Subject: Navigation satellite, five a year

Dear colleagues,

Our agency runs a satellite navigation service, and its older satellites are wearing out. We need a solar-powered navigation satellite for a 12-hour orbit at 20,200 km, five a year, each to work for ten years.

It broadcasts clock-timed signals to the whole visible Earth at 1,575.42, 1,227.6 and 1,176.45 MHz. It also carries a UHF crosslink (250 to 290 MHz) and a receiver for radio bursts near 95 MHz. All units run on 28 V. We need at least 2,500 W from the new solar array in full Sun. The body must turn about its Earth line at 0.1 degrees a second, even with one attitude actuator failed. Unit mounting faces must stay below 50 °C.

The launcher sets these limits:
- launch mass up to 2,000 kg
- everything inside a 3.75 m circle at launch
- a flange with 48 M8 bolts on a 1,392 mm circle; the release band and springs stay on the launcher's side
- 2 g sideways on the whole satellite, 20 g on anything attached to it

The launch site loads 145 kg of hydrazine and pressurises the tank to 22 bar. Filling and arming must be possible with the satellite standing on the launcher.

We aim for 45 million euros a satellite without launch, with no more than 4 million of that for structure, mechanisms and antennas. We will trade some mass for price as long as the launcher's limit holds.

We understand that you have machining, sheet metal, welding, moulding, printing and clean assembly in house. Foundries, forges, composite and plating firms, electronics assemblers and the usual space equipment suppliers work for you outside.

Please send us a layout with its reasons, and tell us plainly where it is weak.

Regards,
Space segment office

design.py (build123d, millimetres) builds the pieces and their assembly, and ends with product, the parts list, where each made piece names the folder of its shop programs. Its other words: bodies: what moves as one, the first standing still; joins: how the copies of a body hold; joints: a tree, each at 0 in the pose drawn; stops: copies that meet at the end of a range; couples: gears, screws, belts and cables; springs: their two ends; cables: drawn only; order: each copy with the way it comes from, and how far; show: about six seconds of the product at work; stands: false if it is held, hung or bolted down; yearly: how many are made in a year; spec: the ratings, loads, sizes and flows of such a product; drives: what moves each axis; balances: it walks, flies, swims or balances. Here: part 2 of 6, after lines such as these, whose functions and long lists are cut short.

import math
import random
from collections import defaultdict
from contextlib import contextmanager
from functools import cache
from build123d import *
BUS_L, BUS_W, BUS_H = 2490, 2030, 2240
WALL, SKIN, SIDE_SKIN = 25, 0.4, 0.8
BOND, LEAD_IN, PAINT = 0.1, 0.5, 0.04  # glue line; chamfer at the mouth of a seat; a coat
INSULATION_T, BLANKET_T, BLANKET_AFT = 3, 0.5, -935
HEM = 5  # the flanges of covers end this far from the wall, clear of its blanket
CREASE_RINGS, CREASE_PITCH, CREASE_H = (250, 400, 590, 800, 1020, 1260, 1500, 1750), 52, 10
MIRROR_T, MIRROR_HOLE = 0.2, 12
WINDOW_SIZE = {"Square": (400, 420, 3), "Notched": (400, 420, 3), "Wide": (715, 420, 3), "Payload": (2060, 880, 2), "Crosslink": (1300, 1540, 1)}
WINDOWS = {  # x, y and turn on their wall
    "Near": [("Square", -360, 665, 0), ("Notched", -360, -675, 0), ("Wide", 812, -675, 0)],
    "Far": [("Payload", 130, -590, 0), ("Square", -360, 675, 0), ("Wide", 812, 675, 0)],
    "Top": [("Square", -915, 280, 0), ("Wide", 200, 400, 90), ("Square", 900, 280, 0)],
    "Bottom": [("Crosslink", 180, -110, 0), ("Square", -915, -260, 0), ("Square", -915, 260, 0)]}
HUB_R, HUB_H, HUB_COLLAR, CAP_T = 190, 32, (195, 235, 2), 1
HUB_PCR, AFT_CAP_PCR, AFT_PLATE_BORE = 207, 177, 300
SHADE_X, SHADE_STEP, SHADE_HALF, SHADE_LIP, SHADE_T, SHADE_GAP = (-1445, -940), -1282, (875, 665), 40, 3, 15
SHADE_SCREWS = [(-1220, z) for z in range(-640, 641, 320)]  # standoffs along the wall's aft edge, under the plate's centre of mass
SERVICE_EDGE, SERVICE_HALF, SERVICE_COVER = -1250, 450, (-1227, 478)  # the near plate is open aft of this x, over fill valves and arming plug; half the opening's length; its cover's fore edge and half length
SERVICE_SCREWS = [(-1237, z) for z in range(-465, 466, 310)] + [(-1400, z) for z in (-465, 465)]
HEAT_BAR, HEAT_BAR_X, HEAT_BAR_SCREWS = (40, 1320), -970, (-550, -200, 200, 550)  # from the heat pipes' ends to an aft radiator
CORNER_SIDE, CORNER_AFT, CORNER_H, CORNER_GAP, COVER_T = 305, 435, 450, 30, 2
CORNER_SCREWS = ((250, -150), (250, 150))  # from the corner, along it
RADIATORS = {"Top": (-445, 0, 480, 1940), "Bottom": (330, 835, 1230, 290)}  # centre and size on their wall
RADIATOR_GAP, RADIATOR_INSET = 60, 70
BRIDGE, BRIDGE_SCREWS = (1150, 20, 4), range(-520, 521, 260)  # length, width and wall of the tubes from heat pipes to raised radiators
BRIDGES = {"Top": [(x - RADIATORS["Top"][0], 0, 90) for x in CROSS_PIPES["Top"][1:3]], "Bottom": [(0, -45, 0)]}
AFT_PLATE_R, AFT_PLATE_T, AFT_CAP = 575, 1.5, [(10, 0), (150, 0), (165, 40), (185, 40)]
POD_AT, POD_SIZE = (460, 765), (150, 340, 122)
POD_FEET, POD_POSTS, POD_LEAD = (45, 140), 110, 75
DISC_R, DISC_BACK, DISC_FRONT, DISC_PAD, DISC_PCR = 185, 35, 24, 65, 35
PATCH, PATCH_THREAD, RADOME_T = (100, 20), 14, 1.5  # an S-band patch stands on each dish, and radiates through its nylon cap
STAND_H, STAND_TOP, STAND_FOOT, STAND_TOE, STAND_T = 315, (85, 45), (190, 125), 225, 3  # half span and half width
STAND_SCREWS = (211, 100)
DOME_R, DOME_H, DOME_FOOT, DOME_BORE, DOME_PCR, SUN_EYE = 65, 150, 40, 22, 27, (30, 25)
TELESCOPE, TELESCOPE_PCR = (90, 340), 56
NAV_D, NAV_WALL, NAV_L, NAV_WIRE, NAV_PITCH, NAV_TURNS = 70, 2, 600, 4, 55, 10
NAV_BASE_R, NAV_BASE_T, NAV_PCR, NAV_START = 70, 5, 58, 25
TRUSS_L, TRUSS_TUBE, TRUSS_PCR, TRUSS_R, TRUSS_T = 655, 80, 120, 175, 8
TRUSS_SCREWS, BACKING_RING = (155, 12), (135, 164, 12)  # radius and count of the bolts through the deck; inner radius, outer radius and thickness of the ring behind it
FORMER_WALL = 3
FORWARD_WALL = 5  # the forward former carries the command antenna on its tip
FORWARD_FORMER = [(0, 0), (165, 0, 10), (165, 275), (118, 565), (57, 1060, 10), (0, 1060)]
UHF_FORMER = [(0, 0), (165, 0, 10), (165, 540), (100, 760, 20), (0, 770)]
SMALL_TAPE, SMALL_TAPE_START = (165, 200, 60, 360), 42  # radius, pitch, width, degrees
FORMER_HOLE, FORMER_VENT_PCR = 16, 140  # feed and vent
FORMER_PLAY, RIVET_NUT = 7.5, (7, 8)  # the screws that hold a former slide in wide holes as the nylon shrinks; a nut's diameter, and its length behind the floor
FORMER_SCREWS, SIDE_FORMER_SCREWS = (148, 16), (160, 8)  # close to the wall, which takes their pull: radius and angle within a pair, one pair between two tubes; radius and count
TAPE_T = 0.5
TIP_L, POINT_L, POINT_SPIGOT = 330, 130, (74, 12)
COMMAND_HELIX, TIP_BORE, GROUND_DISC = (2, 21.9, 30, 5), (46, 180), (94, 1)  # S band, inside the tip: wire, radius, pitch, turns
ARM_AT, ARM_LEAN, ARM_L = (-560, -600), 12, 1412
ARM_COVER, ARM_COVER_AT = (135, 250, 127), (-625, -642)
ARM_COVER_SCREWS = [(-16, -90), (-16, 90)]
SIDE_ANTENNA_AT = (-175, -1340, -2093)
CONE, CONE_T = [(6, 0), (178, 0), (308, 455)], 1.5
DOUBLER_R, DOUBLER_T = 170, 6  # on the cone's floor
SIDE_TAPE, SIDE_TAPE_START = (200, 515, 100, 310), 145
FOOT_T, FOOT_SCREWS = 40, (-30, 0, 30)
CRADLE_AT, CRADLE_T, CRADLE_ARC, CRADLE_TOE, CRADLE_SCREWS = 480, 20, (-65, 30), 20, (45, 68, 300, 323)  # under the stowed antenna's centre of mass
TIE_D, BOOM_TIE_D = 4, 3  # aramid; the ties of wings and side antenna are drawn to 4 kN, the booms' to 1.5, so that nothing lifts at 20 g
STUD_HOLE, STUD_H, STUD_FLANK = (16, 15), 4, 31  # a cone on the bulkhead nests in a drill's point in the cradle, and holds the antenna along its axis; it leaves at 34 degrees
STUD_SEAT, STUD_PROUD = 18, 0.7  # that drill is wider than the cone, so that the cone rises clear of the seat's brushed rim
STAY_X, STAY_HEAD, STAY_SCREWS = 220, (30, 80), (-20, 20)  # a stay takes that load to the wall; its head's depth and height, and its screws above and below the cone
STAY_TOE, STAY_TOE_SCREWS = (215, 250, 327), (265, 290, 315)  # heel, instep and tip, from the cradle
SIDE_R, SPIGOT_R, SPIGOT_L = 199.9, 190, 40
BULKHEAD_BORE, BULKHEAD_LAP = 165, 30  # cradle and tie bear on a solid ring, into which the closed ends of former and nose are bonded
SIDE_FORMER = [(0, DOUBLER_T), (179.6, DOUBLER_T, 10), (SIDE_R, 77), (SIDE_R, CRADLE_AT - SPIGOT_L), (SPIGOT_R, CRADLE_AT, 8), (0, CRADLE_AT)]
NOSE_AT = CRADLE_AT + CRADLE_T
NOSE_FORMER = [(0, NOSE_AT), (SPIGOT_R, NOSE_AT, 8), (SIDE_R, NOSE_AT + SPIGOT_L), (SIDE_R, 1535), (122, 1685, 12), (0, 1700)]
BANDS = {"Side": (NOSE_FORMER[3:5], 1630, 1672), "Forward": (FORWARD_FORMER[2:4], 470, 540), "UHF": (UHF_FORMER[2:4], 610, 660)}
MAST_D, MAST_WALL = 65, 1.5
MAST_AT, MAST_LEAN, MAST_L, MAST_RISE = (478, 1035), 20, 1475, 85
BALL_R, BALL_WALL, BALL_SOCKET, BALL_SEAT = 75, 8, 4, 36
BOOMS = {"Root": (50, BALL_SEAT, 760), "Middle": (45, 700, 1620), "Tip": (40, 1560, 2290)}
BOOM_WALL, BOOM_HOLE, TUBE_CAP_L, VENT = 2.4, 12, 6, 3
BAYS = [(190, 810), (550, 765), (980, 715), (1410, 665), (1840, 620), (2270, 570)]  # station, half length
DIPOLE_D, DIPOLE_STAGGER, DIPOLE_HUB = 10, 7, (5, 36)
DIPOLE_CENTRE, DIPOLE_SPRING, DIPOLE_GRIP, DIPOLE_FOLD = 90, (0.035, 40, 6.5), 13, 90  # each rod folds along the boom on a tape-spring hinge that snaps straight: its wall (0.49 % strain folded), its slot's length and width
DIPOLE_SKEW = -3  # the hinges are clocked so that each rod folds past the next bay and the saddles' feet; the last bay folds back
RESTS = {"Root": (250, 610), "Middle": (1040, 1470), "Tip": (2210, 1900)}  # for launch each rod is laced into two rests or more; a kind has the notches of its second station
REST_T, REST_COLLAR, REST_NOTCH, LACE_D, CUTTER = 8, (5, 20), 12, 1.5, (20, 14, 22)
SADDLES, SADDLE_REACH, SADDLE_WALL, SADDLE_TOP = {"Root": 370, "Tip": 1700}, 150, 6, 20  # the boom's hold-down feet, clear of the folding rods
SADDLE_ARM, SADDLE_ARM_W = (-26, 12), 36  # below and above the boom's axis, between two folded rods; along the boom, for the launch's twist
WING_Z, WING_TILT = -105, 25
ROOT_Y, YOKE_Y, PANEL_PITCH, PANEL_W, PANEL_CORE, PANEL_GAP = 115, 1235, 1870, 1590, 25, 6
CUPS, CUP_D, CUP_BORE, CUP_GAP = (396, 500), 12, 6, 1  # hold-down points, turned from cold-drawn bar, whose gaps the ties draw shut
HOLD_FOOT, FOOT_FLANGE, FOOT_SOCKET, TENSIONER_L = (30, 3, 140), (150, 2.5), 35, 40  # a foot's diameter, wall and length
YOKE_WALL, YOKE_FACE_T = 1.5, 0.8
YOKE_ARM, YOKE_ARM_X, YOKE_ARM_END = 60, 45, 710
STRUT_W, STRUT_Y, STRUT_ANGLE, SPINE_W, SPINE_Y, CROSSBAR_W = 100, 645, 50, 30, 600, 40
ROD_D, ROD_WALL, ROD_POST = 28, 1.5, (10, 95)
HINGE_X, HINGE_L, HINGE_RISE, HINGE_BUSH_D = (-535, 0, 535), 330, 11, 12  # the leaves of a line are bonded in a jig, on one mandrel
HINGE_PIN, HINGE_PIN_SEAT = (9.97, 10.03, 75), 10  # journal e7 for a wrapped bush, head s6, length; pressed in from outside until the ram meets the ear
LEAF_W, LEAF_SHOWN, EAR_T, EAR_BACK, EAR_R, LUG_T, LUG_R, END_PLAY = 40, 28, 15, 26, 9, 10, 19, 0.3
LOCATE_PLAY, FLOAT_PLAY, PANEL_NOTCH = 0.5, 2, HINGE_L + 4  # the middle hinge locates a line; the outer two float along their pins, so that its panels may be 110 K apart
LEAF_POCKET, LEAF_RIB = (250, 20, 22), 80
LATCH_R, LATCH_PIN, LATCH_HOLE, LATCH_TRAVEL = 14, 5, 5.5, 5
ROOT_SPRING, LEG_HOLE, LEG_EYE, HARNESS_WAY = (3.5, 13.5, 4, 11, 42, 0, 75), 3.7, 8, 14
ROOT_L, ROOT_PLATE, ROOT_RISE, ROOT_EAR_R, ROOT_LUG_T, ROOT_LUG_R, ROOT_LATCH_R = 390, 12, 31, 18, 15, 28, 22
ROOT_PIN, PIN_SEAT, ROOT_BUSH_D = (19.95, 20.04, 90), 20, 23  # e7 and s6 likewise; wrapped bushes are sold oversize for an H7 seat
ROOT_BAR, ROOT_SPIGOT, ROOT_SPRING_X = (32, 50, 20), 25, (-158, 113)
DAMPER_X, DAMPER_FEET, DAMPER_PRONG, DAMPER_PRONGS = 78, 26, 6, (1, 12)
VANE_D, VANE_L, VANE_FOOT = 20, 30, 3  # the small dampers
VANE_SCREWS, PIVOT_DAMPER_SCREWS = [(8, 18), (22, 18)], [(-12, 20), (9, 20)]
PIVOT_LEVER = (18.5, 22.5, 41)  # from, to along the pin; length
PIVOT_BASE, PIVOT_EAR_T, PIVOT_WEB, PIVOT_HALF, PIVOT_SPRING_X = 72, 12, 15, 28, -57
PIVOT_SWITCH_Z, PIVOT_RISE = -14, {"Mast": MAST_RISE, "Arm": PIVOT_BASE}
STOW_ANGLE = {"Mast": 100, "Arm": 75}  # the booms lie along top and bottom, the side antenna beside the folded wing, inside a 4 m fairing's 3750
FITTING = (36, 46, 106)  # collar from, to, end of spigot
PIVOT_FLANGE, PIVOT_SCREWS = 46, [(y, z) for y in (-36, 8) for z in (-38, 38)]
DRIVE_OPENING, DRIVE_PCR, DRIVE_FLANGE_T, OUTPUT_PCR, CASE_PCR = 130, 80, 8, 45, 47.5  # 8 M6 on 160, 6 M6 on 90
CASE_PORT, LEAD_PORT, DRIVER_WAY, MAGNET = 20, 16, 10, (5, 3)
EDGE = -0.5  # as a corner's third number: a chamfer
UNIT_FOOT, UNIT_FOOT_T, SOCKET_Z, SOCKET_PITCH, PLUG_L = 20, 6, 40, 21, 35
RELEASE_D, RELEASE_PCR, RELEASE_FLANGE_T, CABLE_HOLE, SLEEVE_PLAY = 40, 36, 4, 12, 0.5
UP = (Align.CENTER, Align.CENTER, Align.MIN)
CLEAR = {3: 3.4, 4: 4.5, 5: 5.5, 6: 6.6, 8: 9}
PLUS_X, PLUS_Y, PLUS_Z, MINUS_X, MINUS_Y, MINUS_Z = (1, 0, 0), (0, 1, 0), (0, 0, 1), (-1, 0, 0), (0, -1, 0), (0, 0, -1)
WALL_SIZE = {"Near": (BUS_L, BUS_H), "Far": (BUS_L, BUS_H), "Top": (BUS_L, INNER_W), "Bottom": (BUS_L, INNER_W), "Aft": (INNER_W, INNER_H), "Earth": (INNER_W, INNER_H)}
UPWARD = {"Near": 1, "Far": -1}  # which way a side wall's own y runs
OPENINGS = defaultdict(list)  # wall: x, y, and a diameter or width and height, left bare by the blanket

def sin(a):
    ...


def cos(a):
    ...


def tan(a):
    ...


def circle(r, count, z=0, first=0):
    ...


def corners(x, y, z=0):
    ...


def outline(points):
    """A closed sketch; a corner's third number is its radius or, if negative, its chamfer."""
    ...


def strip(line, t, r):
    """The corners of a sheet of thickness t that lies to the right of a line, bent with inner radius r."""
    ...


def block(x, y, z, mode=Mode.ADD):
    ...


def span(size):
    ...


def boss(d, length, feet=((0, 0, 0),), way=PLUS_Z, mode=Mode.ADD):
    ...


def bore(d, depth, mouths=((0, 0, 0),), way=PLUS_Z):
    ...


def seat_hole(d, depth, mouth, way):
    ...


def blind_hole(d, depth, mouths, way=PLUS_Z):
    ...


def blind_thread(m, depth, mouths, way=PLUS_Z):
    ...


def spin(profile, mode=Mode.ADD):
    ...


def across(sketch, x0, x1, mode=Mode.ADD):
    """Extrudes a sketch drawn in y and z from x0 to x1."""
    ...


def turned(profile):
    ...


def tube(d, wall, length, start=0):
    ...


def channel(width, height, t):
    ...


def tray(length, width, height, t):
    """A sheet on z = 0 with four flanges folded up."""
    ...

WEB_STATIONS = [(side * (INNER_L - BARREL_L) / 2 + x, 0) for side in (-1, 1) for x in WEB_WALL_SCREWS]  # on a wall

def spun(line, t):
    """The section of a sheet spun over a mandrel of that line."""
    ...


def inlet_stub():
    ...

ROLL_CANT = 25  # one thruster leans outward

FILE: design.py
THRUSTERS = [((0, 0, 40), PLUS_Z, 18, 84), ((0, -45, 40), PLUS_Z, 11, 82), ((0, 45, 40), PLUS_Z, 11, 82), ((0, 75, 34), (-sin(ROLL_CANT), 0, cos(ROLL_CANT)), 11, 94)]  # foot, way, exit radius, length


@cache
def make_thruster_module():
    with BuildPart() as module:
        Box(2 * POD_FEET[0] + 20, 2 * POD_FEET[1] + 20, UNIT_FOOT_T, align=UP)
        Box(40, 180, 40, align=UP)
        for foot, way, r, length in THRUSTERS:  # valve, catalyst bed, nozzle
            with Locations(Plane(origin=foot, z_dir=way).location):
                add(turned([(0, 0), (r, 0), (r, 0.3 * length), (0.6 * r, 0.35 * length), (0.6 * r, 0.6 * length), (3, 0.68 * length), (r, length), (r - 1, length), (1.5, 0.7 * length), (0, 0.7 * length)]))
        boss(14, POD_SIZE[2] - COVER_T, [(0, y, 0) for y in (-POD_POSTS, POD_POSTS)])
        bore(5, 18, [(0, y, POD_SIZE[2] - COVER_T) for y in (-POD_POSTS, POD_POSTS)], MINUS_Z)
        inlet_stub()
        bore(CLEAR[5], UNIT_FOOT_T, corners(*POD_FEET))
    return module.part


@cache
def make_pod_cover():
    width, length, height = POD_SIZE
    with BuildPart() as cover:
        add(tray(width, length, height - HEM, COVER_T))
        for (x, y, z), way, r, _ in THRUSTERS:
            bore(2 * r + 10, COVER_T, [(x + (height - z) * way[0] / way[2], -y, 0)])
        bore(CLEAR[5], COVER_T, [(0, y, 0) for y in (-POD_POSTS, POD_POSTS)])
    return cover.part


# ======== Blankets, radiators and covers

def blanket_openings(wall):
    with BuildSketch() as sketch:
        for x, y, *size in OPENINGS[wall]:
            with Locations((x, y)):
                if len(size) == 1:
                    Circle(size[0] / 2)
                else:
                    RectangleRounded(*size, 4)
    return sketch.sketch


@cache
def make_blanket(wall, t=BLANKET_T):
    """A flat cover, or the insulation under a cover."""
    length, width = WALL_SIZE[wall]
    aft = BLANKET_AFT if wall in UPWARD else -length / 2
    with BuildPart() as blanket:
        with BuildSketch():
            with Locations((aft, 0)):
                Rectangle(length / 2 - aft, width, align=(Align.MIN, Align.CENTER))
            add(blanket_openings(wall), mode=Mode.SUBTRACT)
        extrude(amount=t)
    return blanket.part


def side_blanket_box(wall, half):
    return (BLANKET_AFT, BUS_L / 2), tuple(sorted((UPWARD[wall] * WING_Z, UPWARD[wall] * BUS_H / 2 * (1 if half == "upper" else -1))))


def creases(wall, half):
    """The folds that run out from the wing hub, each as its four corners and its peak."""
    (x0, x1), (y0, y1) = side_blanket_box(wall, half)
    chance, hub = random.Random(1), Vector(0, UPWARD[wall] * WING_Z)

    def on_blanket(p):
        return x0 + 6 < p.X < x1 - 6 and y0 + 6 < p.Y < y1 - 6 and not any(
            math.hypot(p.X - x, p.Y - y) < size[0] / 2 + 10 if len(size) == 1 else abs(p.X - x) < size[0] / 2 + 10 and abs(p.Y - y) < size[1] / 2 + 10 for x, y, *size in OPENINGS[wall])

    sectors = 30
    for sector in range(sectors):
        rings = [CREASE_RINGS[0]] + [r + chance.uniform(-70, 70) for r in CREASE_RINGS[1:]]
        for inner, outer in zip(rings, rings[1:]):
            count = max(round(math.pi * (inner + outer) / sectors / CREASE_PITCH), 1)
            slot = 360 / sectors / count
            for k in range(count):
                middle, skew, fat, waist = (sector * count + k + 0.5) * slot, chance.uniform(-0.3, 0.3), chance.uniform(0.25, 0.46), chance.uniform(0.3, 0.7)
                for a, b in ((inner + 2, outer - 2), (inner + 2, (inner + outer) / 2), ((inner + outer) / 2, outer - 2)):
                    r = a + waist * (b - a)
                    base = [hub + Vector(radius * cos(middle + turn * slot), UPWARD[wall] * radius * sin(middle + turn * slot)) for radius, turn in ((a, -skew), (r, -fat), (b, skew), (r, fat))]
                    if all(on_blanket(p + (q - p) * (i / 8)) for p, q in zip(base, base[1:] + base[:1]) for i in range(8)):
                        yield base, (base[1] + base[3]) / 2 + Vector(0, 0, min(CREASE_H, (base[1] - base[3]).length / 4, (b - a) / 10))
                        break


@cache
def blanket_form(wall, half, margin=0):
    (x0, x1), (y0, y1) = side_blanket_box(wall, half)
    folds = []
    for base, peak in creases(wall, half):
        sides = [Face(Wire.make_polygon([p, q, peak])) for p, q in zip(base, base[1:] + base[:1])]
        folds.append(Solid(Shell([Face(Wire.make_polygon(base)), *sides])))
    with BuildPart() as form:
        block((x0 - margin, x1 + margin), (y0 - margin, y1 + margin), (-20, 0))
        add(folds)
    return form.part


@cache
def make_side_blanket(wall, half):
    with BuildPart() as blanket:
        with Locations((0, 0, BLANKET_T)):
            add(blanket_form(wall, half))
        add(blanket_form(wall, half), mode=Mode.SUBTRACT)
        extrude(blanket_openings(wall), 2 * CREASE_H, mode=Mode.SUBTRACT)
    return blanket.part


@cache
def make_window(kind, t=None):
    width, height, plate = WINDOW_SIZE[kind]
    t = t or plate
    with BuildPart() as window:
        Box(width, height, t, align=UP)
        if kind == "Notched":  # clears the side arm's bracket
            block((-width / 2, -135), (0, 160), (0, t), Mode.SUBTRACT)
        fillet(window.edges().filter_by(Axis.Z), 3)
        if kind in ("Payload", "Crosslink"):  # clears the hold-downs, or the webs' screws
            wall, d, spots = ("Far", RELEASE_D + 4, wing_releases("Far")) if kind == "Payload" else ("Bottom", 12, WEB_STATIONS)
            _, x0, y0, _ = WINDOWS[wall][0]
            bore(d, t, [(x - x0, y - y0, 0) for x, y in spots])
    return window.part


@cache
def make_heat_bar():
    with BuildPart() as bar:
        Box(*HEAT_BAR, SHADE_GAP)
        with Locations(*[(0, y) for y in HEAT_BAR_SCREWS]):
            Hole(CLEAR[5] / 2)
    return bar.part


@cache
def make_heat_bridge():
    length, width, wall = BRIDGE
    with BuildPart() as bridge:
        Box(length, width, RADIATOR_GAP)
        Box(length, width - 2 * wall, RADIATOR_GAP - 2 * wall, mode=Mode.SUBTRACT)
        bore(4, wall, [(x, 0, RADIATOR_GAP / 2) for x in BRIDGE_SCREWS], MINUS_Z)
    return bridge.part


HUB_SHIELD = [(60, 0), (HUB_R, 0), (HUB_R + 8, HUB_H), (HUB_R + 24, HUB_H)]


@cache
def make_hub_shield():
    with BuildPart() as shield:
        spin(spun(HUB_SHIELD, CAP_T))
        bore(CLEAR[4], CAP_T, circle(HUB_PCR, 3, HUB_H), MINUS_Z)
    return shield.part


@cache
def make_hub_collar():
    inner, outer, t = HUB_COLLAR
    with BuildPart() as collar:
        add(tube(2 * outer, outer - inner, t))
        bore(CLEAR[4], t, circle(HUB_PCR, 3))
    return collar.part


@cache
def make_aft_radiator(service=False):
    aft, fore = SHADE_X
    with BuildPart() as plate:
        extrude(Plane.XZ * outline(strip([(aft, SHADE_T - SHADE_LIP), (aft, SHADE_T), (SHADE_STEP, SHADE_T)], SHADE_T, 4)), SHADE_HALF[0], both=True)
        block((SHADE_STEP, fore), (-SHADE_HALF[1], SHADE_HALF[1]), (0, SHADE_T))
        bore(CLEAR[5], SHADE_T, [(x, z, 0) for x, z in SHADE_SCREWS] + [(HEAT_BAR_X, z, 0) for z in HEAT_BAR_SCREWS])
        if service:
            opening = outline([(aft - 1, -SERVICE_HALF), (SERVICE_EDGE, -SERVICE_HALF, 10), (SERVICE_EDGE, SERVICE_HALF, 10), (aft - 1, SERVICE_HALF)])
            extrude(opening, SHADE_LIP, both=True, mode=Mode.SUBTRACT)
            bore(RIVET_NUT[0] + BOND, SHADE_T, [(x, z, 0) for x, z in SERVICE_SCREWS])
    return plate.part


@cache
def make_service_cover():
    fore, half = SERVICE_COVER
    with BuildPart() as cover:
        block((SHADE_X[0], fore), (-half, half), (0, SHADE_T))
        fillet(cover.edges().filter_by(Axis.Z), 10)
        bore(CLEAR[5], SHADE_T, [(x, z, 0) for x, z in SERVICE_SCREWS])
    return cover.part


@cache
def make_corner_cover():
    """The bus's corner is the z axis; x runs along the side wall, y along the aft deck."""
    t, out, hem = COVER_T, -CORNER_GAP - COVER_T, -HEM
    with BuildPart() as cover:
        extrude(outline(strip([(CORNER_SIDE, hem), (CORNER_SIDE, out), (out, out), (out, CORNER_AFT), (hem, CORNER_AFT)], t, t)), CORNER_H / 2 - 3 * t, both=True)
        flanged = channel(CORNER_H, hem - out, t)
        extrude(Plane((out + 3 * t, out, 0), MINUS_Z, PLUS_X) * flanged, CORNER_SIDE - out - 6 * t)
        extrude(Plane((out, 2, 0), PLUS_Z, PLUS_Y) * flanged, CORNER_AFT - 2 - 3 * t)
        bore(CLEAR[5], t, [(x, out, z) for x, z in CORNER_SCREWS], PLUS_Y)
        bore(CLEAR[5], t, [(out, CORNER_SCREWS[0][0], 0)], PLUS_X)
    return cover.part


def radiator_screws(wall):
    return corners(RADIATORS[wall][2] / 2 - RADIATOR_INSET, RADIATORS[wall][3] / 2 - RADIATOR_INSET)


def bridge_screws(wall):
    return [(x + along * cos(turn), y + along * sin(turn), 0) for x, y, turn in BRIDGES[wall] for along in BRIDGE_SCREWS]


def boom_foot_hole(wall):
    if wall == "Bottom":
        (x0, y0, _, _), (x, y) = RADIATORS[wall], BOOM_RELEASES[1]
        bore(RELEASE_D + 4, COVER_T, [(x - x0, y0 - y, 0)])


@cache
def make_radiator(wall):
    with BuildPart() as radiator:
        add(tray(*RADIATORS[wall][2:], RADIATOR_GAP + COVER_T - HEM, COVER_T))
        bore(CLEAR[5], COVER_T, radiator_screws(wall))
        bore(CLEAR[4], COVER_T, [(x, -y, 0) for x, y, _ in bridge_screws(wall)])
        boom_foot_hole(wall)
    return radiator.part


@cache
def make_radiator_mirror(wall):
    with BuildPart() as tiles:
        Box(*(side - 6 * COVER_T for side in RADIATORS[wall][2:]), MIRROR_T, align=UP)
        bore(MIRROR_HOLE, MIRROR_T, radiator_screws(wall) + [(x, -y, 0) for x, y, _ in bridge_screws(wall)])
        boom_foot_hole(wall)
    return tiles.part


@cache
def make_aft_plate():
    with BuildPart() as plate:
        boss(2 * AFT_PLATE_R, AFT_PLATE_T)
        bore(AFT_PLATE_BORE, AFT_PLATE_T)
        bore(CLEAR[5], AFT_PLATE_T, circle(AFT_CAP_PCR, 3))
    return plate.part


@cache
def make_aft_cap():
    with BuildPart() as cap:
        spin(spun(AFT_CAP, CAP_T))
        bore(CLEAR[5], CAP_T, circle(AFT_CAP_PCR, 3, AFT_CAP[-1][1]), MINUS_Z)
    return cap.part


def dome_section():
    centre, eye = DOME_H - DOME_R, SUN_EYE[0] / 2 + BOND / 2
    top = centre + math.sqrt(DOME_R ** 2 - 25 ** 2)
    with BuildSketch() as section:
        with BuildLine():
            Polyline((25, top), (eye, top), (eye, top - SUN_EYE[1]), (DOME_BORE / 2, top - SUN_EYE[1]), (DOME_BORE / 2, 0), (DOME_FOOT, 0), (DOME_FOOT, 25), (DOME_R, centre - 20), (DOME_R, centre))
            RadiusArc((25, top), (DOME_R, centre), DOME_R)
        make_face()
    return section.sketch


@cache
def make_sensor_dome():
    with BuildPart() as dome:
        revolve(Plane.XZ * dome_section(), Axis.Z)
        blind_thread(5, 14, circle(DOME_PCR, 2))
    return dome.part


@cache
def make_sun_sensor():
    return turned([(0, 0), (SUN_EYE[0] / 2, 0), (SUN_EYE[0] / 2, SUN_EYE[1] + 5, 4), (0, SUN_EYE[1] + 5)])


@cache
def make_fine_sun_sensor():
    with BuildPart() as sensor:
        spin([(0, 0), (34, 0), (34, UNIT_FOOT_T), (20, UNIT_FOOT_T), (20, 90, 12), (0, 90)])
        bore(CLEAR[5], UNIT_FOOT_T, circle(DOME_PCR, 2))
    return sensor.part


@cache
def make_telescope():
    d, length = TELESCOPE
    with BuildPart() as sensor:
        spin([(0, 0), (65, 0), (65, UNIT_FOOT_T), (d / 2, UNIT_FOOT_T), (d / 2, length), (d / 2 - 3, length), (d / 2 - 15, length - 90), (0, length - 90)])
        bore(CLEAR[5], UNIT_FOOT_T, circle(TELESCOPE_PCR, 3, first=45))
    return sensor.part


# ======== Antennas

@cache
def make_disc_stand():
    (top, narrow), (foot, wide), h, t = STAND_TOP, STAND_FOOT, STAND_H, STAND_T
    line = [(-STAND_TOE, t), (-foot, t), (-top, h), (top, h), (foot, t), (STAND_TOE, t)]
    length = math.hypot(foot - top, h - t)

    def edge(s):
        return wide - (wide - narrow) * (s - 20) / (length - 40)

    with BuildPart() as stand:
        extrude(Plane.XZ * outline(strip(line, t, 4)), wide, both=True)
        for side in (-1, 1):
            leg = Plane((side * foot, 0, t), (side * (top - foot), 0, h - t), (side * (h - t), 0, foot - top))
            for y in (-1, 1):
                extrude(leg * outline([(20, y * wide), (length - 20, y * narrow), (length + 60, y * narrow), (length + 60, y * wide)]), top + 10, both=True, mode=Mode.SUBTRACT)
            for a, b in ((30, 105), (125, 185), (205, 255)):
                extrude(leg * outline([(s, y * (edge(s) - 36), 5) for s, y in ((a, -1), (b, -1), (b, 1), (a, 1))]), 2 * t, both=True, mode=Mode.SUBTRACT)
        bore(CLEAR[5], t, corners(*STAND_SCREWS))
        bore(CLEAR[5], t, circle(DISC_PCR, 2, h), MINUS_Z)
        bore(12, t, [(0, 0, h)], MINUS_Z)
    return stand.part


DISC_DISH = [(6, 0), (DISC_PAD, 0), (DISC_R - 14, DISC_BACK), (DISC_R, DISC_BACK)]
DISC_CAP = [(0, 0), (DISC_PAD, 0), (DISC_R - 14, DISC_FRONT), (DISC_R, DISC_FRONT)]


@cache
def make_disc_dish():
    with BuildPart() as dish:
        spin(spun(DISC_DISH, COVER_T))
        bore(CLEAR[5], COVER_T, circle(DISC_PCR, 2), MINUS_Z)
        bore(VENT, COVER_T, circle(PATCH[0] / 2 + 2 * VENT, 2, first=90), MINUS_Z)
    return dish.part


@cache
def make_disc_cap():
    return turned(spun(DISC_CAP, RADOME_T))


@cache
def make_patch_antenna():
    with BuildPart() as patch:
        boss(*PATCH)
        bore(5, PATCH_THREAD, circle(DISC_PCR, 2))
        boss(CABLE_HOLE - 3, PATCH[1], way=MINUS_Z)  # coaxial plug
    return patch.part


NAV_BASE = [(NAV_D / 2 - 6, 0), (NAV_BASE_R, 0), (NAV_BASE_R, NAV_BASE_T, EDGE), (NAV_D / 2 - NAV_WALL - BOND, NAV_BASE_T), (NAV_D / 2 - NAV_WALL - BOND, 20, EDGE), (NAV_D / 2 - 6, 20)]
NAV_COIL_R = (NAV_D + NAV_WIRE) / 2 + BOND
NAV_FEED = NAV_COIL_R + 2  # every helix is fed on the same side, and the feed network stands as far off centre, so that a ring's leads are of one length


@cache
def make_helix_base():
    with BuildPart() as base:
        spin(NAV_BASE)
        bore(CLEAR[5], NAV_BASE_T, circle(NAV_PCR, 2, first=90))
        bore(CLEAR[5], NAV_BASE_T, [(NAV_FEED, 0, 0)])
    return base.part


@cache
def make_helix_former():
    return tube(NAV_D, NAV_WALL, NAV_L)


@cache
def make_helix_wire(d=NAV_WIRE, r=NAV_COIL_R, pitch=NAV_PITCH, turns=NAV_TURNS):
    with BuildPart() as wire:
        with BuildLine():
            Helix(pitch, pitch * turns, r)
        with BuildSketch(Plane.XZ):
            with Locations((r, 0)):
                Circle(d / 2)
        sweep(is_frenet=True)
    return wire.part


@cache
def make_ground_disc():
    d, t = GROUND_DISC
    return tube(d, (d - CLEAR[4]) / 2, t)


def former_wall(kind):
    return FORWARD_WALL if kind == "Forward" else FORMER_WALL


def former_screws(kind, z=0):
    if kind == "Side":
        r, count = SIDE_FORMER_SCREWS
        return circle(r, count, z, 180 / count)  # each side of the arm's foot
    r, pair = FORMER_SCREWS
    return [p for turn in span(pair) for p in circle(r, 6, z, 45 + turn)]


@cache
def make_truss_plate():
    with BuildPart() as plate:
        boss(2 * TRUSS_R, TRUSS_T)
        bore(TRUSS_TUBE + 2 * BOND, TRUSS_T, circle(TRUSS_PCR, 6, first=15))
        bore(CLEAR[6], TRUSS_T, circle(*TRUSS_SCREWS))
        bore(FORMER_PLAY, TRUSS_T, former_screws("Forward"))
        Hole(FORMER_HOLE / 2)
    return plate.part


@cache
def make_backing_ring():
    inner, outer, t = BACKING_RING
    with BuildPart() as ring:
        add(tube(2 * outer, outer - inner, t))
        bore(6, t, circle(*TRUSS_SCREWS))
    return ring.part


@cache
def make_truss_tube():
    return tube(TRUSS_TUBE, 1.5, TRUSS_L)


FORMERS = {"Side": SIDE_FORMER, "Nose": NOSE_FORMER, "Forward": FORWARD_FORMER, "UHF": UHF_FORMER}


def former_holes(kind):
    """The diameter, mouth and way of each hole: feeds and vents, rivet nuts, and room for the heads of the cone's screws."""
    r, z, count = (SIDE_TAPE[0], SIDE_TAPE_START, 4) if kind == "Side" else (SMALL_TAPE[0], SMALL_TAPE_START, 1)
    floor, top = FORMERS[kind][0][1], FORMERS[kind][-1][1]
    if kind == "Nose":
        return [(FORMER_HOLE, mouth, PLUS_Z) for mouth in circle(FORMER_VENT_PCR, 4, floor)]
    holes = [(FORMER_HOLE, (0, 0, floor), PLUS_Z)] + [(FORMER_HOLE, (x, y, z), (-x / r, -y / r, 0)) for x, y, _ in circle(r, count)]
    holes += [(RIVET_NUT[0] + BOND, mouth, PLUS_Z) for mouth in former_screws(kind, floor)]
    side = [(FORMER_HOLE, (x, y, floor), PLUS_Z) for x, y, _ in CONE_SCREWS] + [(FORMER_HOLE, mouth, MINUS_Z) for mouth in circle(FORMER_VENT_PCR, 4, top)]
    return holes + {"Side": side, "Forward": [(FORMER_HOLE, (0, 0, top), MINUS_Z)], "UHF": []}[kind]


@cache
def make_former(kind):
    profile, wall = FORMERS[kind], former_wall(kind)
    inner = strip([p[:2] for p in profile], -wall, 0)[:len(profile) - 1:-1]
    room = [(q[0] if p[0] else 0, q[1], *(r - wall for r in p[2:])) for p, q in zip(profile, inner)]
    with BuildPart() as former:
        spin(profile)
        spin(room, Mode.SUBTRACT)
        for d, mouth, way in former_holes(kind):
            bore(d, 2 * wall, [mouth], way)
    return former.part


BULKHEAD_MOUTH = SPIGOT_R + BOND + (SIDE_R - SPIGOT_R) * BULKHEAD_LAP / SPIGOT_L
BULKHEAD = [(BULKHEAD_BORE, CRADLE_AT), (SPIGOT_R + BOND, CRADLE_AT), (BULKHEAD_MOUTH, CRADLE_AT - BULKHEAD_LAP), (SIDE_R, CRADLE_AT - BULKHEAD_LAP),
            (SIDE_R, NOSE_AT + BULKHEAD_LAP), (BULKHEAD_MOUTH, NOSE_AT + BULKHEAD_LAP), (SPIGOT_R + BOND, NOSE_AT), (BULKHEAD_BORE, NOSE_AT)]
STUD_R, STUD_AT = (STUD_HOLE[0] - BOND) / 2, (SIDE_R, 0, CRADLE_AT + CRADLE_T / 2)
STUD = [(0, BOND - STUD_HOLE[1]), (STUD_R, BOND - STUD_HOLE[1], EDGE), (STUD_R, STUD_PROUD), (STUD_R - STUD_H / tan(STUD_FLANK), STUD_PROUD + STUD_H), (0, STUD_PROUD + STUD_H)]


@cache
def make_bulkhead():
    with BuildPart() as bulkhead:
        spin(BULKHEAD)
        blind_hole(*STUD_HOLE, [STUD_AT], MINUS_X)
    return bulkhead.part


@cache
def make_nesting_stud():
    return turned(STUD)


@cache
def make_tape(radius, pitch, width, degrees):
    with BuildPart() as tape:
        with BuildLine():
            Helix(pitch, pitch * degrees / 360, radius)
        with BuildSketch(Plane.XZ):
            with Locations((radius + TAPE_T / 2, 0)):
                Rectangle(TAPE_T, width)
        sweep(is_frenet=True)
    return tape.part


def band_line(kind):
    (a, b), z0, z1 = BANDS[kind]
    return [(a[0] + (b[0] - a[0]) * (z - a[1]) / (b[1] - a[1]) + BOND, z1 - z) for z in (z1, z0)]


def band_section(kind):
    (r0, z0), (r1, z1) = band_line(kind)
    return [(r0, z0), (r0 + 3, z0), (r1 + 2.5, z1 - 2), (r1 + 2.5, z1), (r1, z1)]


@cache
def make_band(kind):  # the conductor's last turn on the taper as a closed, unfed ring
    return turned(band_section(kind))


TIP = [(TIP_BORE[0] / 2, 0), (44, 0, EDGE), (54, 150), (54, 230), (42, TIP_L), (POINT_SPIGOT[0] / 2, TIP_L), (POINT_SPIGOT[0] / 2, TIP_BORE[1]), (TIP_BORE[0] / 2, TIP_BORE[1])]
POINT = [(0, -POINT_SPIGOT[1]), (POINT_SPIGOT[0] / 2 - BOND, -POINT_SPIGOT[1], EDGE), (POINT_SPIGOT[0] / 2 - BOND, 0), (42, 0), (42, 25), (6, POINT_L), (0, POINT_L)]


@cache
def make_antenna_tip():
    return turned(TIP)


@cache
def make_antenna_point():
    return turned(POINT)


ARM_END = (ARM_AT[0] + ARM_L * sin(ARM_LEAN), -BUS_W / 2 - PIVOT_BASE, ARM_AT[1] - ARM_L * cos(ARM_LEAN))
FOOT_PAD = (SIDE_ANTENNA_AT[0] - CONE_T - ARM_END[0], SIDE_ANTENNA_AT[1] - ARM_END[1])
CONE_SCREWS = [(ARM_END[2] - SIDE_ANTENNA_AT[2], y, 0) for y in FOOT_SCREWS]


@cache
def make_antenna_cone():
    with BuildPart() as cone:
        spin(spun(CONE, CONE_T))
        bore(CLEAR[6], CONE_T, CONE_SCREWS, MINUS_Z)
        bore(FORMER_PLAY, CONE_T, former_screws("Side"), MINUS_Z)
    return cone.part


@cache
def make_cone_doubler():
    with BuildPart() as doubler:
        boss(2 * DOUBLER_R, DOUBLER_T)
        bore(CABLE_HOLE + SLEEVE_PLAY, DOUBLER_T)
        bore(CLEAR[6], DOUBLER_T, CONE_SCREWS)
        bore(FORMER_PLAY, DOUBLER_T, former_screws("Side"))
    return doubler.part


@cache
def make_arm_foot():
    x, y = FOOT_PAD
    with BuildPart() as foot:
        extrude(outline([(42, 42, 38), (-40, 42, 38), (-40, -25, 25), (-5, -65, 30), (x - 28, y - 42, 10), (x, y - 42), (x, y + 42), (42, -65, 60)]), FOOT_T / 2, both=True)
        bore(MAST_D + 2 * BOND, FOOT_T, way=(-sin(ARM_LEAN), 0, cos(ARM_LEAN)))
        blind_thread(6, 17, [(x, y + dy, 0) for dy in FOOT_SCREWS], MINUS_X)
    return foot.part


CRADLE_R, CRADLE_RISE = SIDE_TAPE[0], -SIDE_ANTENNA_AT[1] - BUS_W / 2
CRADLE_HORNS = [(CRADLE_R * cos(a), CRADLE_RISE + CRADLE_R * sin(a)) for a in CRADLE_ARC]
CRADLE_TIE = (round(CRADLE_HORNS[1][0]) + TENSIONER_L, CRADLE_RISE + CRADLE_R + TIE_D, CRADLE_T / 2)
DIMPLE, DIMPLE_AT = (STUD_SEAT, LEAD_IN + BOND / 2), (CRADLE_R - LEAD_IN, CRADLE_RISE, CRADLE_T / 2)  # the stud's seat

@cache
def make_cradle():
    """Stands on y = 0; the stowed antenna's axis lies above the origin, and the tie leaves the horn at a tangent to it."""
    ((x0, y0), (x1, y1)), toe, heel = CRADLE_HORNS, CRADLE_SCREWS[0] - 12, CRADLE_SCREWS[-1] + 12
    back, top = CRADLE_TIE[0], CRADLE_TIE[1] + 14
    with BuildPart() as cradle:
        extrude(outline([(toe, 0), (heel, 0), (heel, CRADLE_TOE), (285, CRADLE_TOE, 8), (235, y1 - 40), (back, top - 40), (back, top, 5), (x1, top, 5), (x1, y1), (x0, y0), (x0, CRADLE_TOE, 8), (toe, CRADLE_TOE)]), CRADLE_T)
        bore(2 * CRADLE_R, CRADLE_T, [(0, CRADLE_RISE, 0)])
        extrude(outline([(112, 30, 15), (255, 30, 15), (228, 245, 15), (112, 115, 15)]), CRADLE_T, mode=Mode.SUBTRACT)
        bore(CUP_BORE, TENSIONER_L + 1, [CRADLE_TIE], MINUS_X)
        bore(CLEAR[6], CRADLE_TOE, [(x, 0, CRADLE_T / 2) for x in CRADLE_SCREWS], PLUS_Y)
        bore(CLEAR[6], CRADLE_T, [(STAY_X, CRADLE_RISE + y, 0) for y in STAY_SCREWS])
        blind_hole(*DIMPLE, [DIMPLE_AT], PLUS_X)
    return cradle.part


@cache
def make_cradle_stay():
    (heel, instep, tip), (low, high) = STAY_TOE, (CRADLE_RISE + y for y in span(STAY_HEAD[1]))
    with BuildPart() as stay:
        extrude(outline([(0, low), (heel, 0), (tip, 0), (tip, CRADLE_TOE), (instep, CRADLE_TOE, 8), (STAY_HEAD[0], high, 8), (0, high)]), CRADLE_T)
        blind_thread(6, 17, [(0, CRADLE_RISE + y, CRADLE_T / 2) for y in STAY_SCREWS], PLUS_X)
        bore(CLEAR[6], CRADLE_TOE, [(x, 0, CRADLE_T / 2) for x in STAY_TOE_SCREWS], PLUS_Y)
    return stay.part


@cache
def make_arm_tube():
    return tube(MAST_D, MAST_WALL, ARM_L - FITTING[1])


@cache
def make_arm_cover():
    (width, length, height), t = ARM_COVER, COVER_T
    with BuildPart() as cover:
        extrude(Plane.XZ * outline(strip([(-26, t), (0, t), (0, height), (width, height)], t, t)), length / 2 - 3 * t, both=True)
        across(outline(strip([(0, height), (length / 2, height), (length / 2, 30)], t, t)), 3 * t, width)
        bore(CLEAR[5], t, [(x, y, 0) for x, y in ARM_COVER_SCREWS])
    return cover.part


@cache
def make_mast():
    return tube(MAST_D, MAST_WALL, MAST_L - BALL_SEAT - FITTING[1])


@cache
def make_elbow():
    sockets = ((MAST_D, MINUS_Y), (BOOMS["Root"][0], MINUS_Z))
    with BuildPart() as elbow:
        Sphere(BALL_R + BALL_WALL)
        Sphere(BALL_R - BALL_WALL, mode=Mode.SUBTRACT)
        for d, way in sockets:
            boss(d + 2 * BALL_SOCKET, BALL_R, [Vector(way) * (BALL_SEAT - BALL_SOCKET)], way)
        Sphere(BALL_R, mode=Mode.INTERSECT)
        for d, way in sockets:
            bore(d + 2 * BOND, BALL_R, [Vector(way) * BALL_SEAT], way)
            bore(d - 12, BALL_R, way=way)
    return elbow.part


DIPOLE_WAYS = ((-DIPOLE_STAGGER, 45), (DIPOLE_STAGGER, 135))  # along the boom, angle round it


def boom_bays(kind):
    return BAYS[2 * list(BOOMS).index(kind):][:2]


def cross_holes(d, r, station):
    for dz, a in DIPOLE_WAYS:
        bore(d, 2 * r, circle(-r, 1, station + dz, a), (cos(a), sin(a), 0))


@cache
def make_boom(kind):
    d, start, end = BOOMS[kind]
    with BuildPart() as boom:
        add(tube(d, BOOM_WALL, end - start, start))
        for station, _ in boom_bays(kind):
            cross_holes(BOOM_HOLE, d, station)
    return boom.part


def tube_cap(name):
    r = {"Boom cap": BOOMS["Tip"][0] / 2 - BOOM_WALL, "Rod cap": ROD_D / 2 - ROD_WALL}[name] - BOND
    return [(VENT / 2, 0), (r, 0), (r, TUBE_CAP_L, EDGE), (VENT / 2, TUBE_CAP_L)]


@cache
def make_tube_cap(name):
    return turned(tube_cap(name))


@cache
def make_dipole_hub(kind):
    d, (wall, length) = BOOMS[kind][0], DIPOLE_HUB
    with BuildPart() as hub:
        add(tube(d + 2 * wall, wall - BOND, length, -length / 2))
        cross_holes(DIPOLE_D + BOND, d, 0)
    return hub.part


DIPOLE_ROOT = DIPOLE_CENTRE / 2 + DIPOLE_SPRING[1]


@cache
def make_dipole_centre():
    return tube(DIPOLE_D, 1, DIPOLE_CENTRE, -DIPOLE_CENTRE / 2)


@cache
def make_dipole_spring():
    wall, length, slot = DIPOLE_SPRING
    with BuildPart() as hinge:
        add(tube(DIPOLE_D + BOND + 2 * wall, wall, length + 2 * DIPOLE_GRIP))
        with BuildSketch(Plane.XZ), Locations((0, DIPOLE_GRIP + length / 2)):
            SlotOverall(length, slot, rotation=90)
        extrude(amount=DIPOLE_D, both=True, mode=Mode.SUBTRACT)
    return hinge.part


@cache
def make_dipole(bay):
    return tube(DIPOLE_D, 0.5, BAYS[bay][1] - DIPOLE_ROOT)


DIPOLE_HINGE = DIPOLE_ROOT - DIPOLE_SPRING[1] / 2


def dipole_rays(boom, station):
    """A frame for each rod of a bay: z along the rod, which folds toward -x."""
    clock = DIPOLE_SKEW + (180 if station == BAYS[-1][0] else 0)
    return [boom * Pos(0, 0, station + dz) * Rot(0, 0, a + half) * TO_X * Rot(0, 0, clock) for dz, a in DIPOLE_WAYS for half in (0, 180)]


def folded_rods(station):
    """For each of the four ways out from the boom, how far to its side the folded rods pass a station."""
    rods = defaultdict(list)
    for bay, length in BAYS:
        for ray in dipole_rays(Pos(), bay):
            out, root, way = Vector(way_of(ray, PLUS_Z)), point(ray, 0, 0, DIPOLE_HINGE), Vector(way_of(ray, MINUS_X))
            reach = (station - root.Z) / way.Z
            if 0 < reach < length - DIPOLE_HINGE:
                rods[round(math.degrees(math.atan2(out.Y, out.X))) % 360].append(out.cross(way).Z * reach)
    return {angle: sorted(sides) for angle, sides in sorted(rods.items())}


@cache
def make_rod_rest(kind):
    d, (wall, length), seat = BOOMS[kind][0], REST_COLLAR, DIPOLE_HINGE - DIPOLE_D / 2
    with BuildPart() as rest:
        Cylinder(d / 2 + wall, length)
        block((0, d / 2 + wall + 1), span(CUTTER[1]), span(length))  # the cutter's pad
        for angle, sides in folded_rods(RESTS[kind][1]).items():
            turn, first, last = Rot(0, 0, angle), sides[0] - REST_T, sides[-1] + REST_T
            arm = outline([(d / 2, -REST_T), (seat - wall, first), (DIPOLE_HINGE - 1, first), (DIPOLE_HINGE - 1, last), (seat - wall, last), (d / 2, REST_T)])
            extrude(turn * arm, REST_T / 2, both=True)
            bore(REST_NOTCH, REST_T, [point(turn, seat + REST_NOTCH / 2, y, -REST_T / 2) for y in sides])
        seat_hole(d + 2 * BOND, length, (0, 0, -length / 2), PLUS_Z)
    return rest.part


@cache
def make_lace_cutter():
    with BuildPart() as cutter:
        Box(*CUTTER, align=UP)
        fillet(cutter.edges().filter_by(Axis.X).group_by(Axis.Z)[-1], 4)
    return cutter.part


BOOM_STOW = STOW_ANGLE["Mast"] - MAST_LEAN  # the stowed mast, from upright
SADDLE_FLOOR = BUS_H / 2 + CUP_GAP + HOLD_FOOT[2] - MAST_AT[1] - MAST_L * cos(BOOM_STOW)  # the top of its foot, from the boom's axis
BOOM_RELEASES = [(station - BUS_L / 2 - MAST_RISE, MAST_L * sin(BOOM_STOW) - MAST_AT[0] - SADDLE_REACH) for station in SADDLES.values()]


@cache
def make_saddle(kind):
    d, width, low = BOOMS[kind][0], HOLD_FOOT[0], SADDLE_FLOOR - FOOT_SOCKET
    with BuildPart() as saddle:
        boss(d + 2 * SADDLE_WALL, 2 * width, [(0, -width, 0)], PLUS_Y)
        block((0, SADDLE_REACH), span(SADDLE_ARM_W), SADDLE_ARM)
        boss(width + 2 * SADDLE_WALL, SADDLE_TOP - low, [(SADDLE_REACH, 0, low)])
        seat_hole(d + 2 * BOND, 2 * width, (0, -width, 0), PLUS_Y)
        seat_hole(width + 2 * BOND, FOOT_SOCKET, (SADDLE_REACH, 0, low), PLUS_Z)
        bore(CUP_BORE + BOND, SADDLE_TOP - low, [(SADDLE_REACH, 0, low)])
    return saddle.part


# ======== Hinges

EAR_X, ROOT_EAR_X, LEAF_Z = HINGE_L / 2 - EAR_T, ROOT_L / 2 - EAR_T, (-HINGE_RISE - PANEL_CORE, -HINGE_RISE)
LUG_X, ROOT_LUG_X, PIVOT_EAR_X = EAR_X - LOCATE_PLAY, ROOT_EAR_X - END_PLAY, ROOT_LUG_T / 2 + END_PLAY
FLOAT_LUG_X = EAR_X - FLOAT_PLAY


def magnet_seat(mouth, way):
    blind_hole(MAGNET[0] + BOND, MAGNET[1] + 0.2, [mouth], way)


def leaf_pocket(side):
    length, width, depth = LEAF_POCKET
    for middle in span((length + LEAF_RIB) / 2):
        sketch = outline([(middle + x, y + side * LEAF_SHOWN / 2, 8) for x, y, _ in corners((length - LEAF_RIB) / 4, width / 2)])
        extrude(Plane.XY.offset(LEAF_Z[0]) * sketch, depth, mode=Mode.SUBTRACT)
    blind_thread(4, 9, [(side * x, side * y, LEAF_Z[1]) for x, y in VANE_SCREWS], MINUS_Z)  # damper


@cache
def make_fork_leaf():
    ear = outline([(-EAR_BACK, LEAF_Z[0]), (EAR_R, LEAF_Z[0]), (EAR_R, EAR_R, EAR_R), (-EAR_BACK, EAR_R)])
    with BuildPart() as leaf:
        block(span(HINGE_L), (-LEAF_W, 0), LEAF_Z)
        for side in (-1, 1):
            across(ear, side * EAR_X, side * HINGE_L / 2)
            block((side * EAR_X, side * (FLOAT_LUG_X - LUG_T - FLOAT_PLAY)), (-LUG_R - 1, 0), LEAF_Z, Mode.SUBTRACT)  # room for the lug
            seat_hole(HINGE_PIN_SEAT, EAR_T, (side * HINGE_L / 2, 0, 0), (-side, 0, 0))
            bore(8, EAR_T, [(side * EAR_X, -LATCH_R, 0)], (side, 0, 0))  # M8x1 for latch or switch
        leaf_pocket(-1)
    return leaf.part


@cache
def make_tongue_leaf(floats=False):
    reach = FLOAT_LUG_X if floats else LUG_X
    with BuildSketch() as lug:
        Circle(LUG_R)
        add(outline([(0, LEAF_Z[0]), (EAR_BACK, LEAF_Z[0]), (EAR_BACK, HINGE_RISE), (0, HINGE_RISE)]))  # its top is the stowed stop
    with BuildPart() as leaf:
        block((-reach, reach), (0, LEAF_W), LEAF_Z)
        for side in (-1, 1):
            across(lug.sketch, side * reach, side * (reach - LUG_T))
            seat_hole(HINGE_BUSH_D, LUG_T, (side * reach, 0, 0), (-side, 0, 0))
        if not floats:
            bore(LATCH_HOLE, LUG_T, [(reach, -LATCH_R, 0)], MINUS_X)
            magnet_seat((-reach, -LATCH_R, 0), PLUS_X)
        leaf_pocket(1)
    return leaf.part


PIN_HEAD, PIN_NOSE = EAR_T - 1, 1


def pin_profile(journal, head, length):
    return [(0, 0), (head / 2, 0, EDGE), (head / 2, PIN_HEAD), (journal / 2, PIN_HEAD), (journal / 2, length, -PIN_NOSE), (0, length)]


@cache
def make_pin(sizes):
    return turned(pin_profile(*sizes))


def spring_path(wire, r, pitch, turns, leg, droop, preload):
    """A torsion spring about x: the tip and root of one leg, the root and tip of the other."""
    start, end = Vector(0, r * sin(droop), -r * cos(droop)), Vector(pitch * (turns - droop / 180), -r * sin(droop), -r * cos(droop))
    return start + Vector(0, -cos(droop), -sin(droop)) * leg, start, end, end + Vector(0, cos(droop), -sin(droop)) * leg


@cache
def make_spring(sizes):
    (wire, r, *_), (first, start, end, last) = sizes, spring_path(*sizes)
    wall = 1.01 * wire
    with BuildPart() as spring:
        add(TO_X * tube(2 * r + wall, wall, end.X + wall, -wall / 2))
        for root, tip in ((start, first), (end, last)):
            boss(wire, (tip - root).length, [root], (tip - root).normalized())
    return spring.part


def root_lug(neck, stow=90):
    """A quadrant for the latch to ride on, between the flats that stop it open and stowed."""
    rise, r, half = ROOT_RISE, ROOT_LUG_R, ROOT_BAR[2]
    return outline([(neck, -half), (-rise, -half), (-rise, -8), (-r + 2, r - 2, r - 4), *[(y, (rise + y * cos(stow)) / sin(stow)) for y in (8, half)], *[(half, half)] * (stow > 90), (neck, half)])


ROOT_BACK = -ROOT_RISE - ROOT_PLATE


@cache
def make_root_fork():
    r, half = ROOT_EAR_R, ROOT_L / 2
    quarter = [(half, 22), (ROOT_EAR_X - 20, 22), (40, 56, 40)]
    side_line = quarter + [(-x, *rest) for x, *rest in quarter[::-1]]
    with BuildPart() as fork:
        extrude(Plane.XZ.offset(ROOT_RISE) * outline(side_line + [(x, -z, *rest) for x, z, *rest in side_line[::-1]]), ROOT_PLATE)
        for side in (-1, 1):
            across(outline([(-ROOT_RISE, -22), (r, -22, r), (r, 22, r), (-ROOT_RISE, 22)]), side * ROOT_EAR_X, side * half)
            seat_hole(PIN_SEAT, EAR_T, (side * half, 0, 0), (-side, 0, 0))
            bore(8, EAR_T, [(side * ROOT_EAR_X, -ROOT_LATCH_R, 0)], (side, 0, 0))  # M8x1
        bore(40, ROOT_PLATE, [(0, ROOT_BACK, 0)], PLUS_Y)
        bore(CLEAR[6], ROOT_PLATE, [(x, ROOT_BACK, z) for x, z, _ in circle(OUTPUT_PCR, 6)], PLUS_Y)
        bore(5, ROOT_PLATE, [(DAMPER_X, ROOT_BACK, z) for z in (-DAMPER_FEET, DAMPER_FEET)], PLUS_Y)
        bore(LEG_HOLE, ROOT_PLATE, [(x, ROOT_BACK, -ROOT_SPRING[1]) for x in ROOT_SPRING_X], PLUS_Y)
    return fork.part


ROOT_COIL = ROOT_SPRING[2] * ROOT_SPRING[3]


@cache
def make_root_tongue():
    y0, y1, half = ROOT_BAR
    with BuildPart() as tongue:
        block((-ROOT_LUG_X, ROOT_LUG_X), (y0, y1), (-half, half))
        for side in (-1, 1):
            across(root_lug(y0), side * ROOT_LUG_X, side * (ROOT_LUG_X - ROOT_LUG_T))
            seat_hole(ROOT_BUSH_D, ROOT_LUG_T, (side * ROOT_LUG_X, 0, 0), (-side, 0, 0))
            with Locations((side * YOKE_ARM_X, y1 + ROOT_SPIGOT / 2, 0)):
                Box(YOKE_ARM - 2 * (YOKE_WALL + BOND), ROOT_SPIGOT, PANEL_CORE - 2 * (YOKE_WALL + BOND))
        bore(LATCH_HOLE, ROOT_LUG_T, [(ROOT_LUG_X, -ROOT_LATCH_R, 0)], MINUS_X)
        magnet_seat((-ROOT_LUG_X, -ROOT_LATCH_R, 0), PLUS_X)
        bore(HARNESS_WAY, y1 - y0, [(0, y0, 0)], PLUS_Y)
        bore(DAMPER_PRONG + BOND, y1 - y0, [(DAMPER_X + x, y0, 0) for x in DAMPER_PRONGS], PLUS_Y)  # damper lever
        bore(LEG_HOLE, y1 - y0, [(x + ROOT_COIL, y0, -ROOT_SPRING[1]) for x in ROOT_SPRING_X], PLUS_Y)
    return tongue.part


@cache
def make_damper_case():
    with BuildPart() as case:
        across(outline([(-ROOT_RISE, -17), (17, -17, 16), (17, 17, 16), (-ROOT_RISE, 17)]), -22, -4)
        block((-22, 8), (-ROOT_RISE, UNIT_FOOT_T - ROOT_RISE), span(2 * DAMPER_FEET + 14))
        bore(CLEAR[5], UNIT_FOOT_T, [(0, -ROOT_RISE, z) for z in (-DAMPER_FEET, DAMPER_FEET)], PLUS_Y)
        bore(12.1, 14, [(-4, 0, 0)], MINUS_X)
    return case.part


@cache
def make_damper_lever():
    with BuildPart() as lever:
        boss(12, 35, [(-17.9, 0, 0)], PLUS_X)
        boss(DAMPER_PRONG, ROOT_BAR[1] - 4, [(x, 0, 0) for x in DAMPER_PRONGS], PLUS_Y)
    return lever.part


@cache
def make_panel_damper(side):
    """The case (-1) or the rotor (1), each with the foot that is screwed to its leaf."""
    with BuildPart() as half:
        boss(VANE_D, VANE_L - END_PLAY, [(side * END_PLAY, 0, 0)], (side, 0, 0))
        block((side * END_PLAY, side * VANE_L), (side * 0.5, side * 24), (-HINGE_RISE, VANE_FOOT - HINGE_RISE))
        bore(CLEAR[4], VANE_FOOT, [(side * x, side * y, -HINGE_RISE) for x, y in VANE_SCREWS])
        if side > 0:
            boss(8, 21, [(1, 0, 0)], MINUS_X)
        else:
            bore(8.1, 20.1, way=MINUS_X)
    return half.part


PIVOT_BACK, PIVOT_TOP = -ROOT_RISE - PIVOT_WEB, PIVOT_EAR_X + EAR_T


@cache
def make_pivot_damper_case():
    with BuildPart() as case:
        boss(VANE_D, PIVOT_LEVER[0] - 0.5, way=PLUS_X)
        block((0, VANE_FOOT), (-18, 15), (7, 26))
        bore(CLEAR[4], VANE_FOOT, [(0, y, z) for y, z in PIVOT_DAMPER_SCREWS], PLUS_X)
        bore(8.1, PIVOT_LEVER[0], [(3.9, 0, 0)], PLUS_X)
    return case.part


@cache
def make_pivot_damper_lever():
    x0, x1, length = PIVOT_LEVER
    with BuildPart() as lever:
        boss(8, x0 - 4, [(4, 0, 0)], PLUS_X)
        block((x0, x1), (-6, length + 5), span(10))
        boss(9, PIVOT_TOP + x0 - MAST_D / 2, [(x0, length, 0)], MINUS_X)
        bore(CLEAR[4], x1, [(0, length, 0)], PLUS_X)
    return lever.part


@cache
def make_pivot_bracket(kind):
    rise, r, gap = PIVOT_RISE[kind], ROOT_EAR_R, (PIVOT_EAR_T - PIVOT_BASE, PIVOT_EAR_X)
    with BuildPart() as bracket:
        block((-rise, PIVOT_TOP), (PIVOT_BACK, r), (-PIVOT_HALF, PIVOT_HALF))
        block(gap, (-ROOT_RISE, r), (-PIVOT_HALF, PIVOT_HALF), Mode.SUBTRACT)
        block((-rise, gap[0]), (PIVOT_BACK, r), (-PIVOT_FLANGE, PIVOT_FLANGE))
        bore(CLEAR[5], rise + gap[0], [(-rise, y, z) for y, z in PIVOT_SCREWS], PLUS_X)
        seat_hole(PIN_SEAT, rise + PIVOT_TOP, (PIVOT_TOP, 0, 0), MINUS_X)
        bore(8, EAR_T, [(PIVOT_EAR_X, -ROOT_LATCH_R, 0)], PLUS_X)  # M8x1, latch
        bore(8, PIVOT_WEB, [(0, PIVOT_BACK, PIVOT_SWITCH_Z)], PLUS_Y)  # M8x1, switch
        blind_thread(4, 9, [(PIVOT_TOP, y, z) for y, z in PIVOT_DAMPER_SCREWS], MINUS_X)
        bore(LEG_HOLE, PIVOT_WEB, [(PIVOT_SPRING_X, PIVOT_BACK, -ROOT_SPRING[1])], PLUS_Y)
    return bracket.part


FITTING_SPIGOT = [(MAST_D / 2, FITTING[1]), (MAST_D / 2 - MAST_WALL - BOND, FITTING[1]), (MAST_D / 2 - MAST_WALL - BOND, FITTING[2], -1), (0, FITTING[2])]
FITTING_BORE = (50, FITTING[2] - FITTING[1])


@cache
def make_tube_fitting():
    with BuildPart() as fitting:
        revolve(outline([(0, FITTING[0]), (MAST_D / 2, FITTING[0])] + FITTING_SPIGOT), Axis.Y)
        bore(*FITTING_BORE, [(0, FITTING[2], 0)], MINUS_Y)
        across(root_lug(FITTING[0], STOW_ANGLE["Mast"]), *span(ROOT_LUG_T))
        seat_hole(ROOT_BUSH_D, ROOT_LUG_T, (ROOT_LUG_T / 2, 0, 0), MINUS_X)
        bore(LATCH_HOLE, ROOT_LUG_T, [(-ROOT_LUG_T / 2, -ROOT_LATCH_R, 0)], PLUS_X)
        bore(LEG_EYE, FITTING[1] - FITTING[0], [FITTING_EYE], PLUS_Y)  # the spring's leg bears on its lower side
        blind_thread(4, 9, [(MAST_D / 2, PIVOT_LEVER[2], 0)], MINUS_X)  # damper lever
        magnet_seat((0, -ROOT_RISE, PIVOT_SWITCH_Z), PLUS_Y)
    return fitting.part


FITTING_EYE = (PIVOT_SPRING_X + ROOT_COIL, FITTING[0], LEG_EYE / 2 - ROOT_SPRING[1] - ROOT_SPRING[0] / 2)
SLEEVE = (22, 0.9, PIVOT_BASE - PIVOT_EAR_T - PIVOT_EAR_X)


@cache
def make_spring_sleeve():
    return tube(*SLEEVE)


@cache
def make_latch_body():
    with BuildPart() as body:
        boss(8, EAR_T, way=MINUS_Z)
        with BuildSketch():
            RegularPolygon(5, 6, major_radius=False)
        extrude(amount=5)
        Hole(LATCH_PIN / 2 + 0.03)
    return body.part


@cache
def make_latch_pin():
    tip = 0.5 - EAR_T - LATCH_TRAVEL
    return turned([(0, tip), (LATCH_PIN / 2, tip, -0.3), (LATCH_PIN / 2, 5.3), (5.6, 5.3), (5.6, 11), (9, 15), (9, 19), (5, 22.3), (0, 22.3)])


SWITCH_L = 40


@cache
def make_switch():
    return turned([(0, 0), (4, 0, EDGE), (4, SWITCH_L - 6), (2.5, SWITCH_L), (0, SWITCH_L)])


@cache
def make_switch_nut():
    with BuildPart() as nut:
        with BuildSketch():
            RegularPolygon(6.5, 6, major_radius=False)
        extrude(amount=4)
        Hole(4)
    return nut.part


# ======== Wings

PANEL_L, CROSSBAR_Y, YOKE_START = PANEL_PITCH - PANEL_GAP, YOKE_Y - LEAF_W - CROSSBAR_W, ROOT_Y + ROOT_BAR[1]
STRUT_X, STRUT_L = YOKE_ARM_X + YOKE_ARM / 2, (CROSSBAR_Y - STRUT_Y) / cos(STRUT_ANGLE)
YOKE_TUBES = {  # width, length, mitres
    "Yoke arm": (YOKE_ARM, YOKE_ARM_END - YOKE_START, 0, 0), "Yoke strut": (STRUT_W, STRUT_L, 90 - STRUT_ANGLE, -STRUT_ANGLE),
    "Yoke spine": (SPINE_W, CROSSBAR_Y - SPINE_Y, 0, 0), "Yoke crossbar": (CROSSBAR_W, PANEL_W, 0, 0)}


def hinge_notches(lines, width, depth):
    with Locations(*[(x, y) for x in HINGE_X for y in lines]):
        Rectangle(width, 2 * depth, mode=Mode.SUBTRACT)


def hinge_lines(outer):
    return span(PANEL_PITCH)[:1 if outer else 2]


@cache
def make_panel_skin(outer):
    with BuildPart() as skin:
        with BuildSketch():
            Rectangle(PANEL_W, PANEL_L)
            hinge_notches(hinge_lines(outer), PANEL_NOTCH, LEAF_SHOWN)
        extrude(amount=SKIN)
        bore(CUP_D + 2 * BOND, SKIN, corners(*CUPS))
        bore(CABLE_HOLE, SKIN)  # the cells' lead
    return skin.part
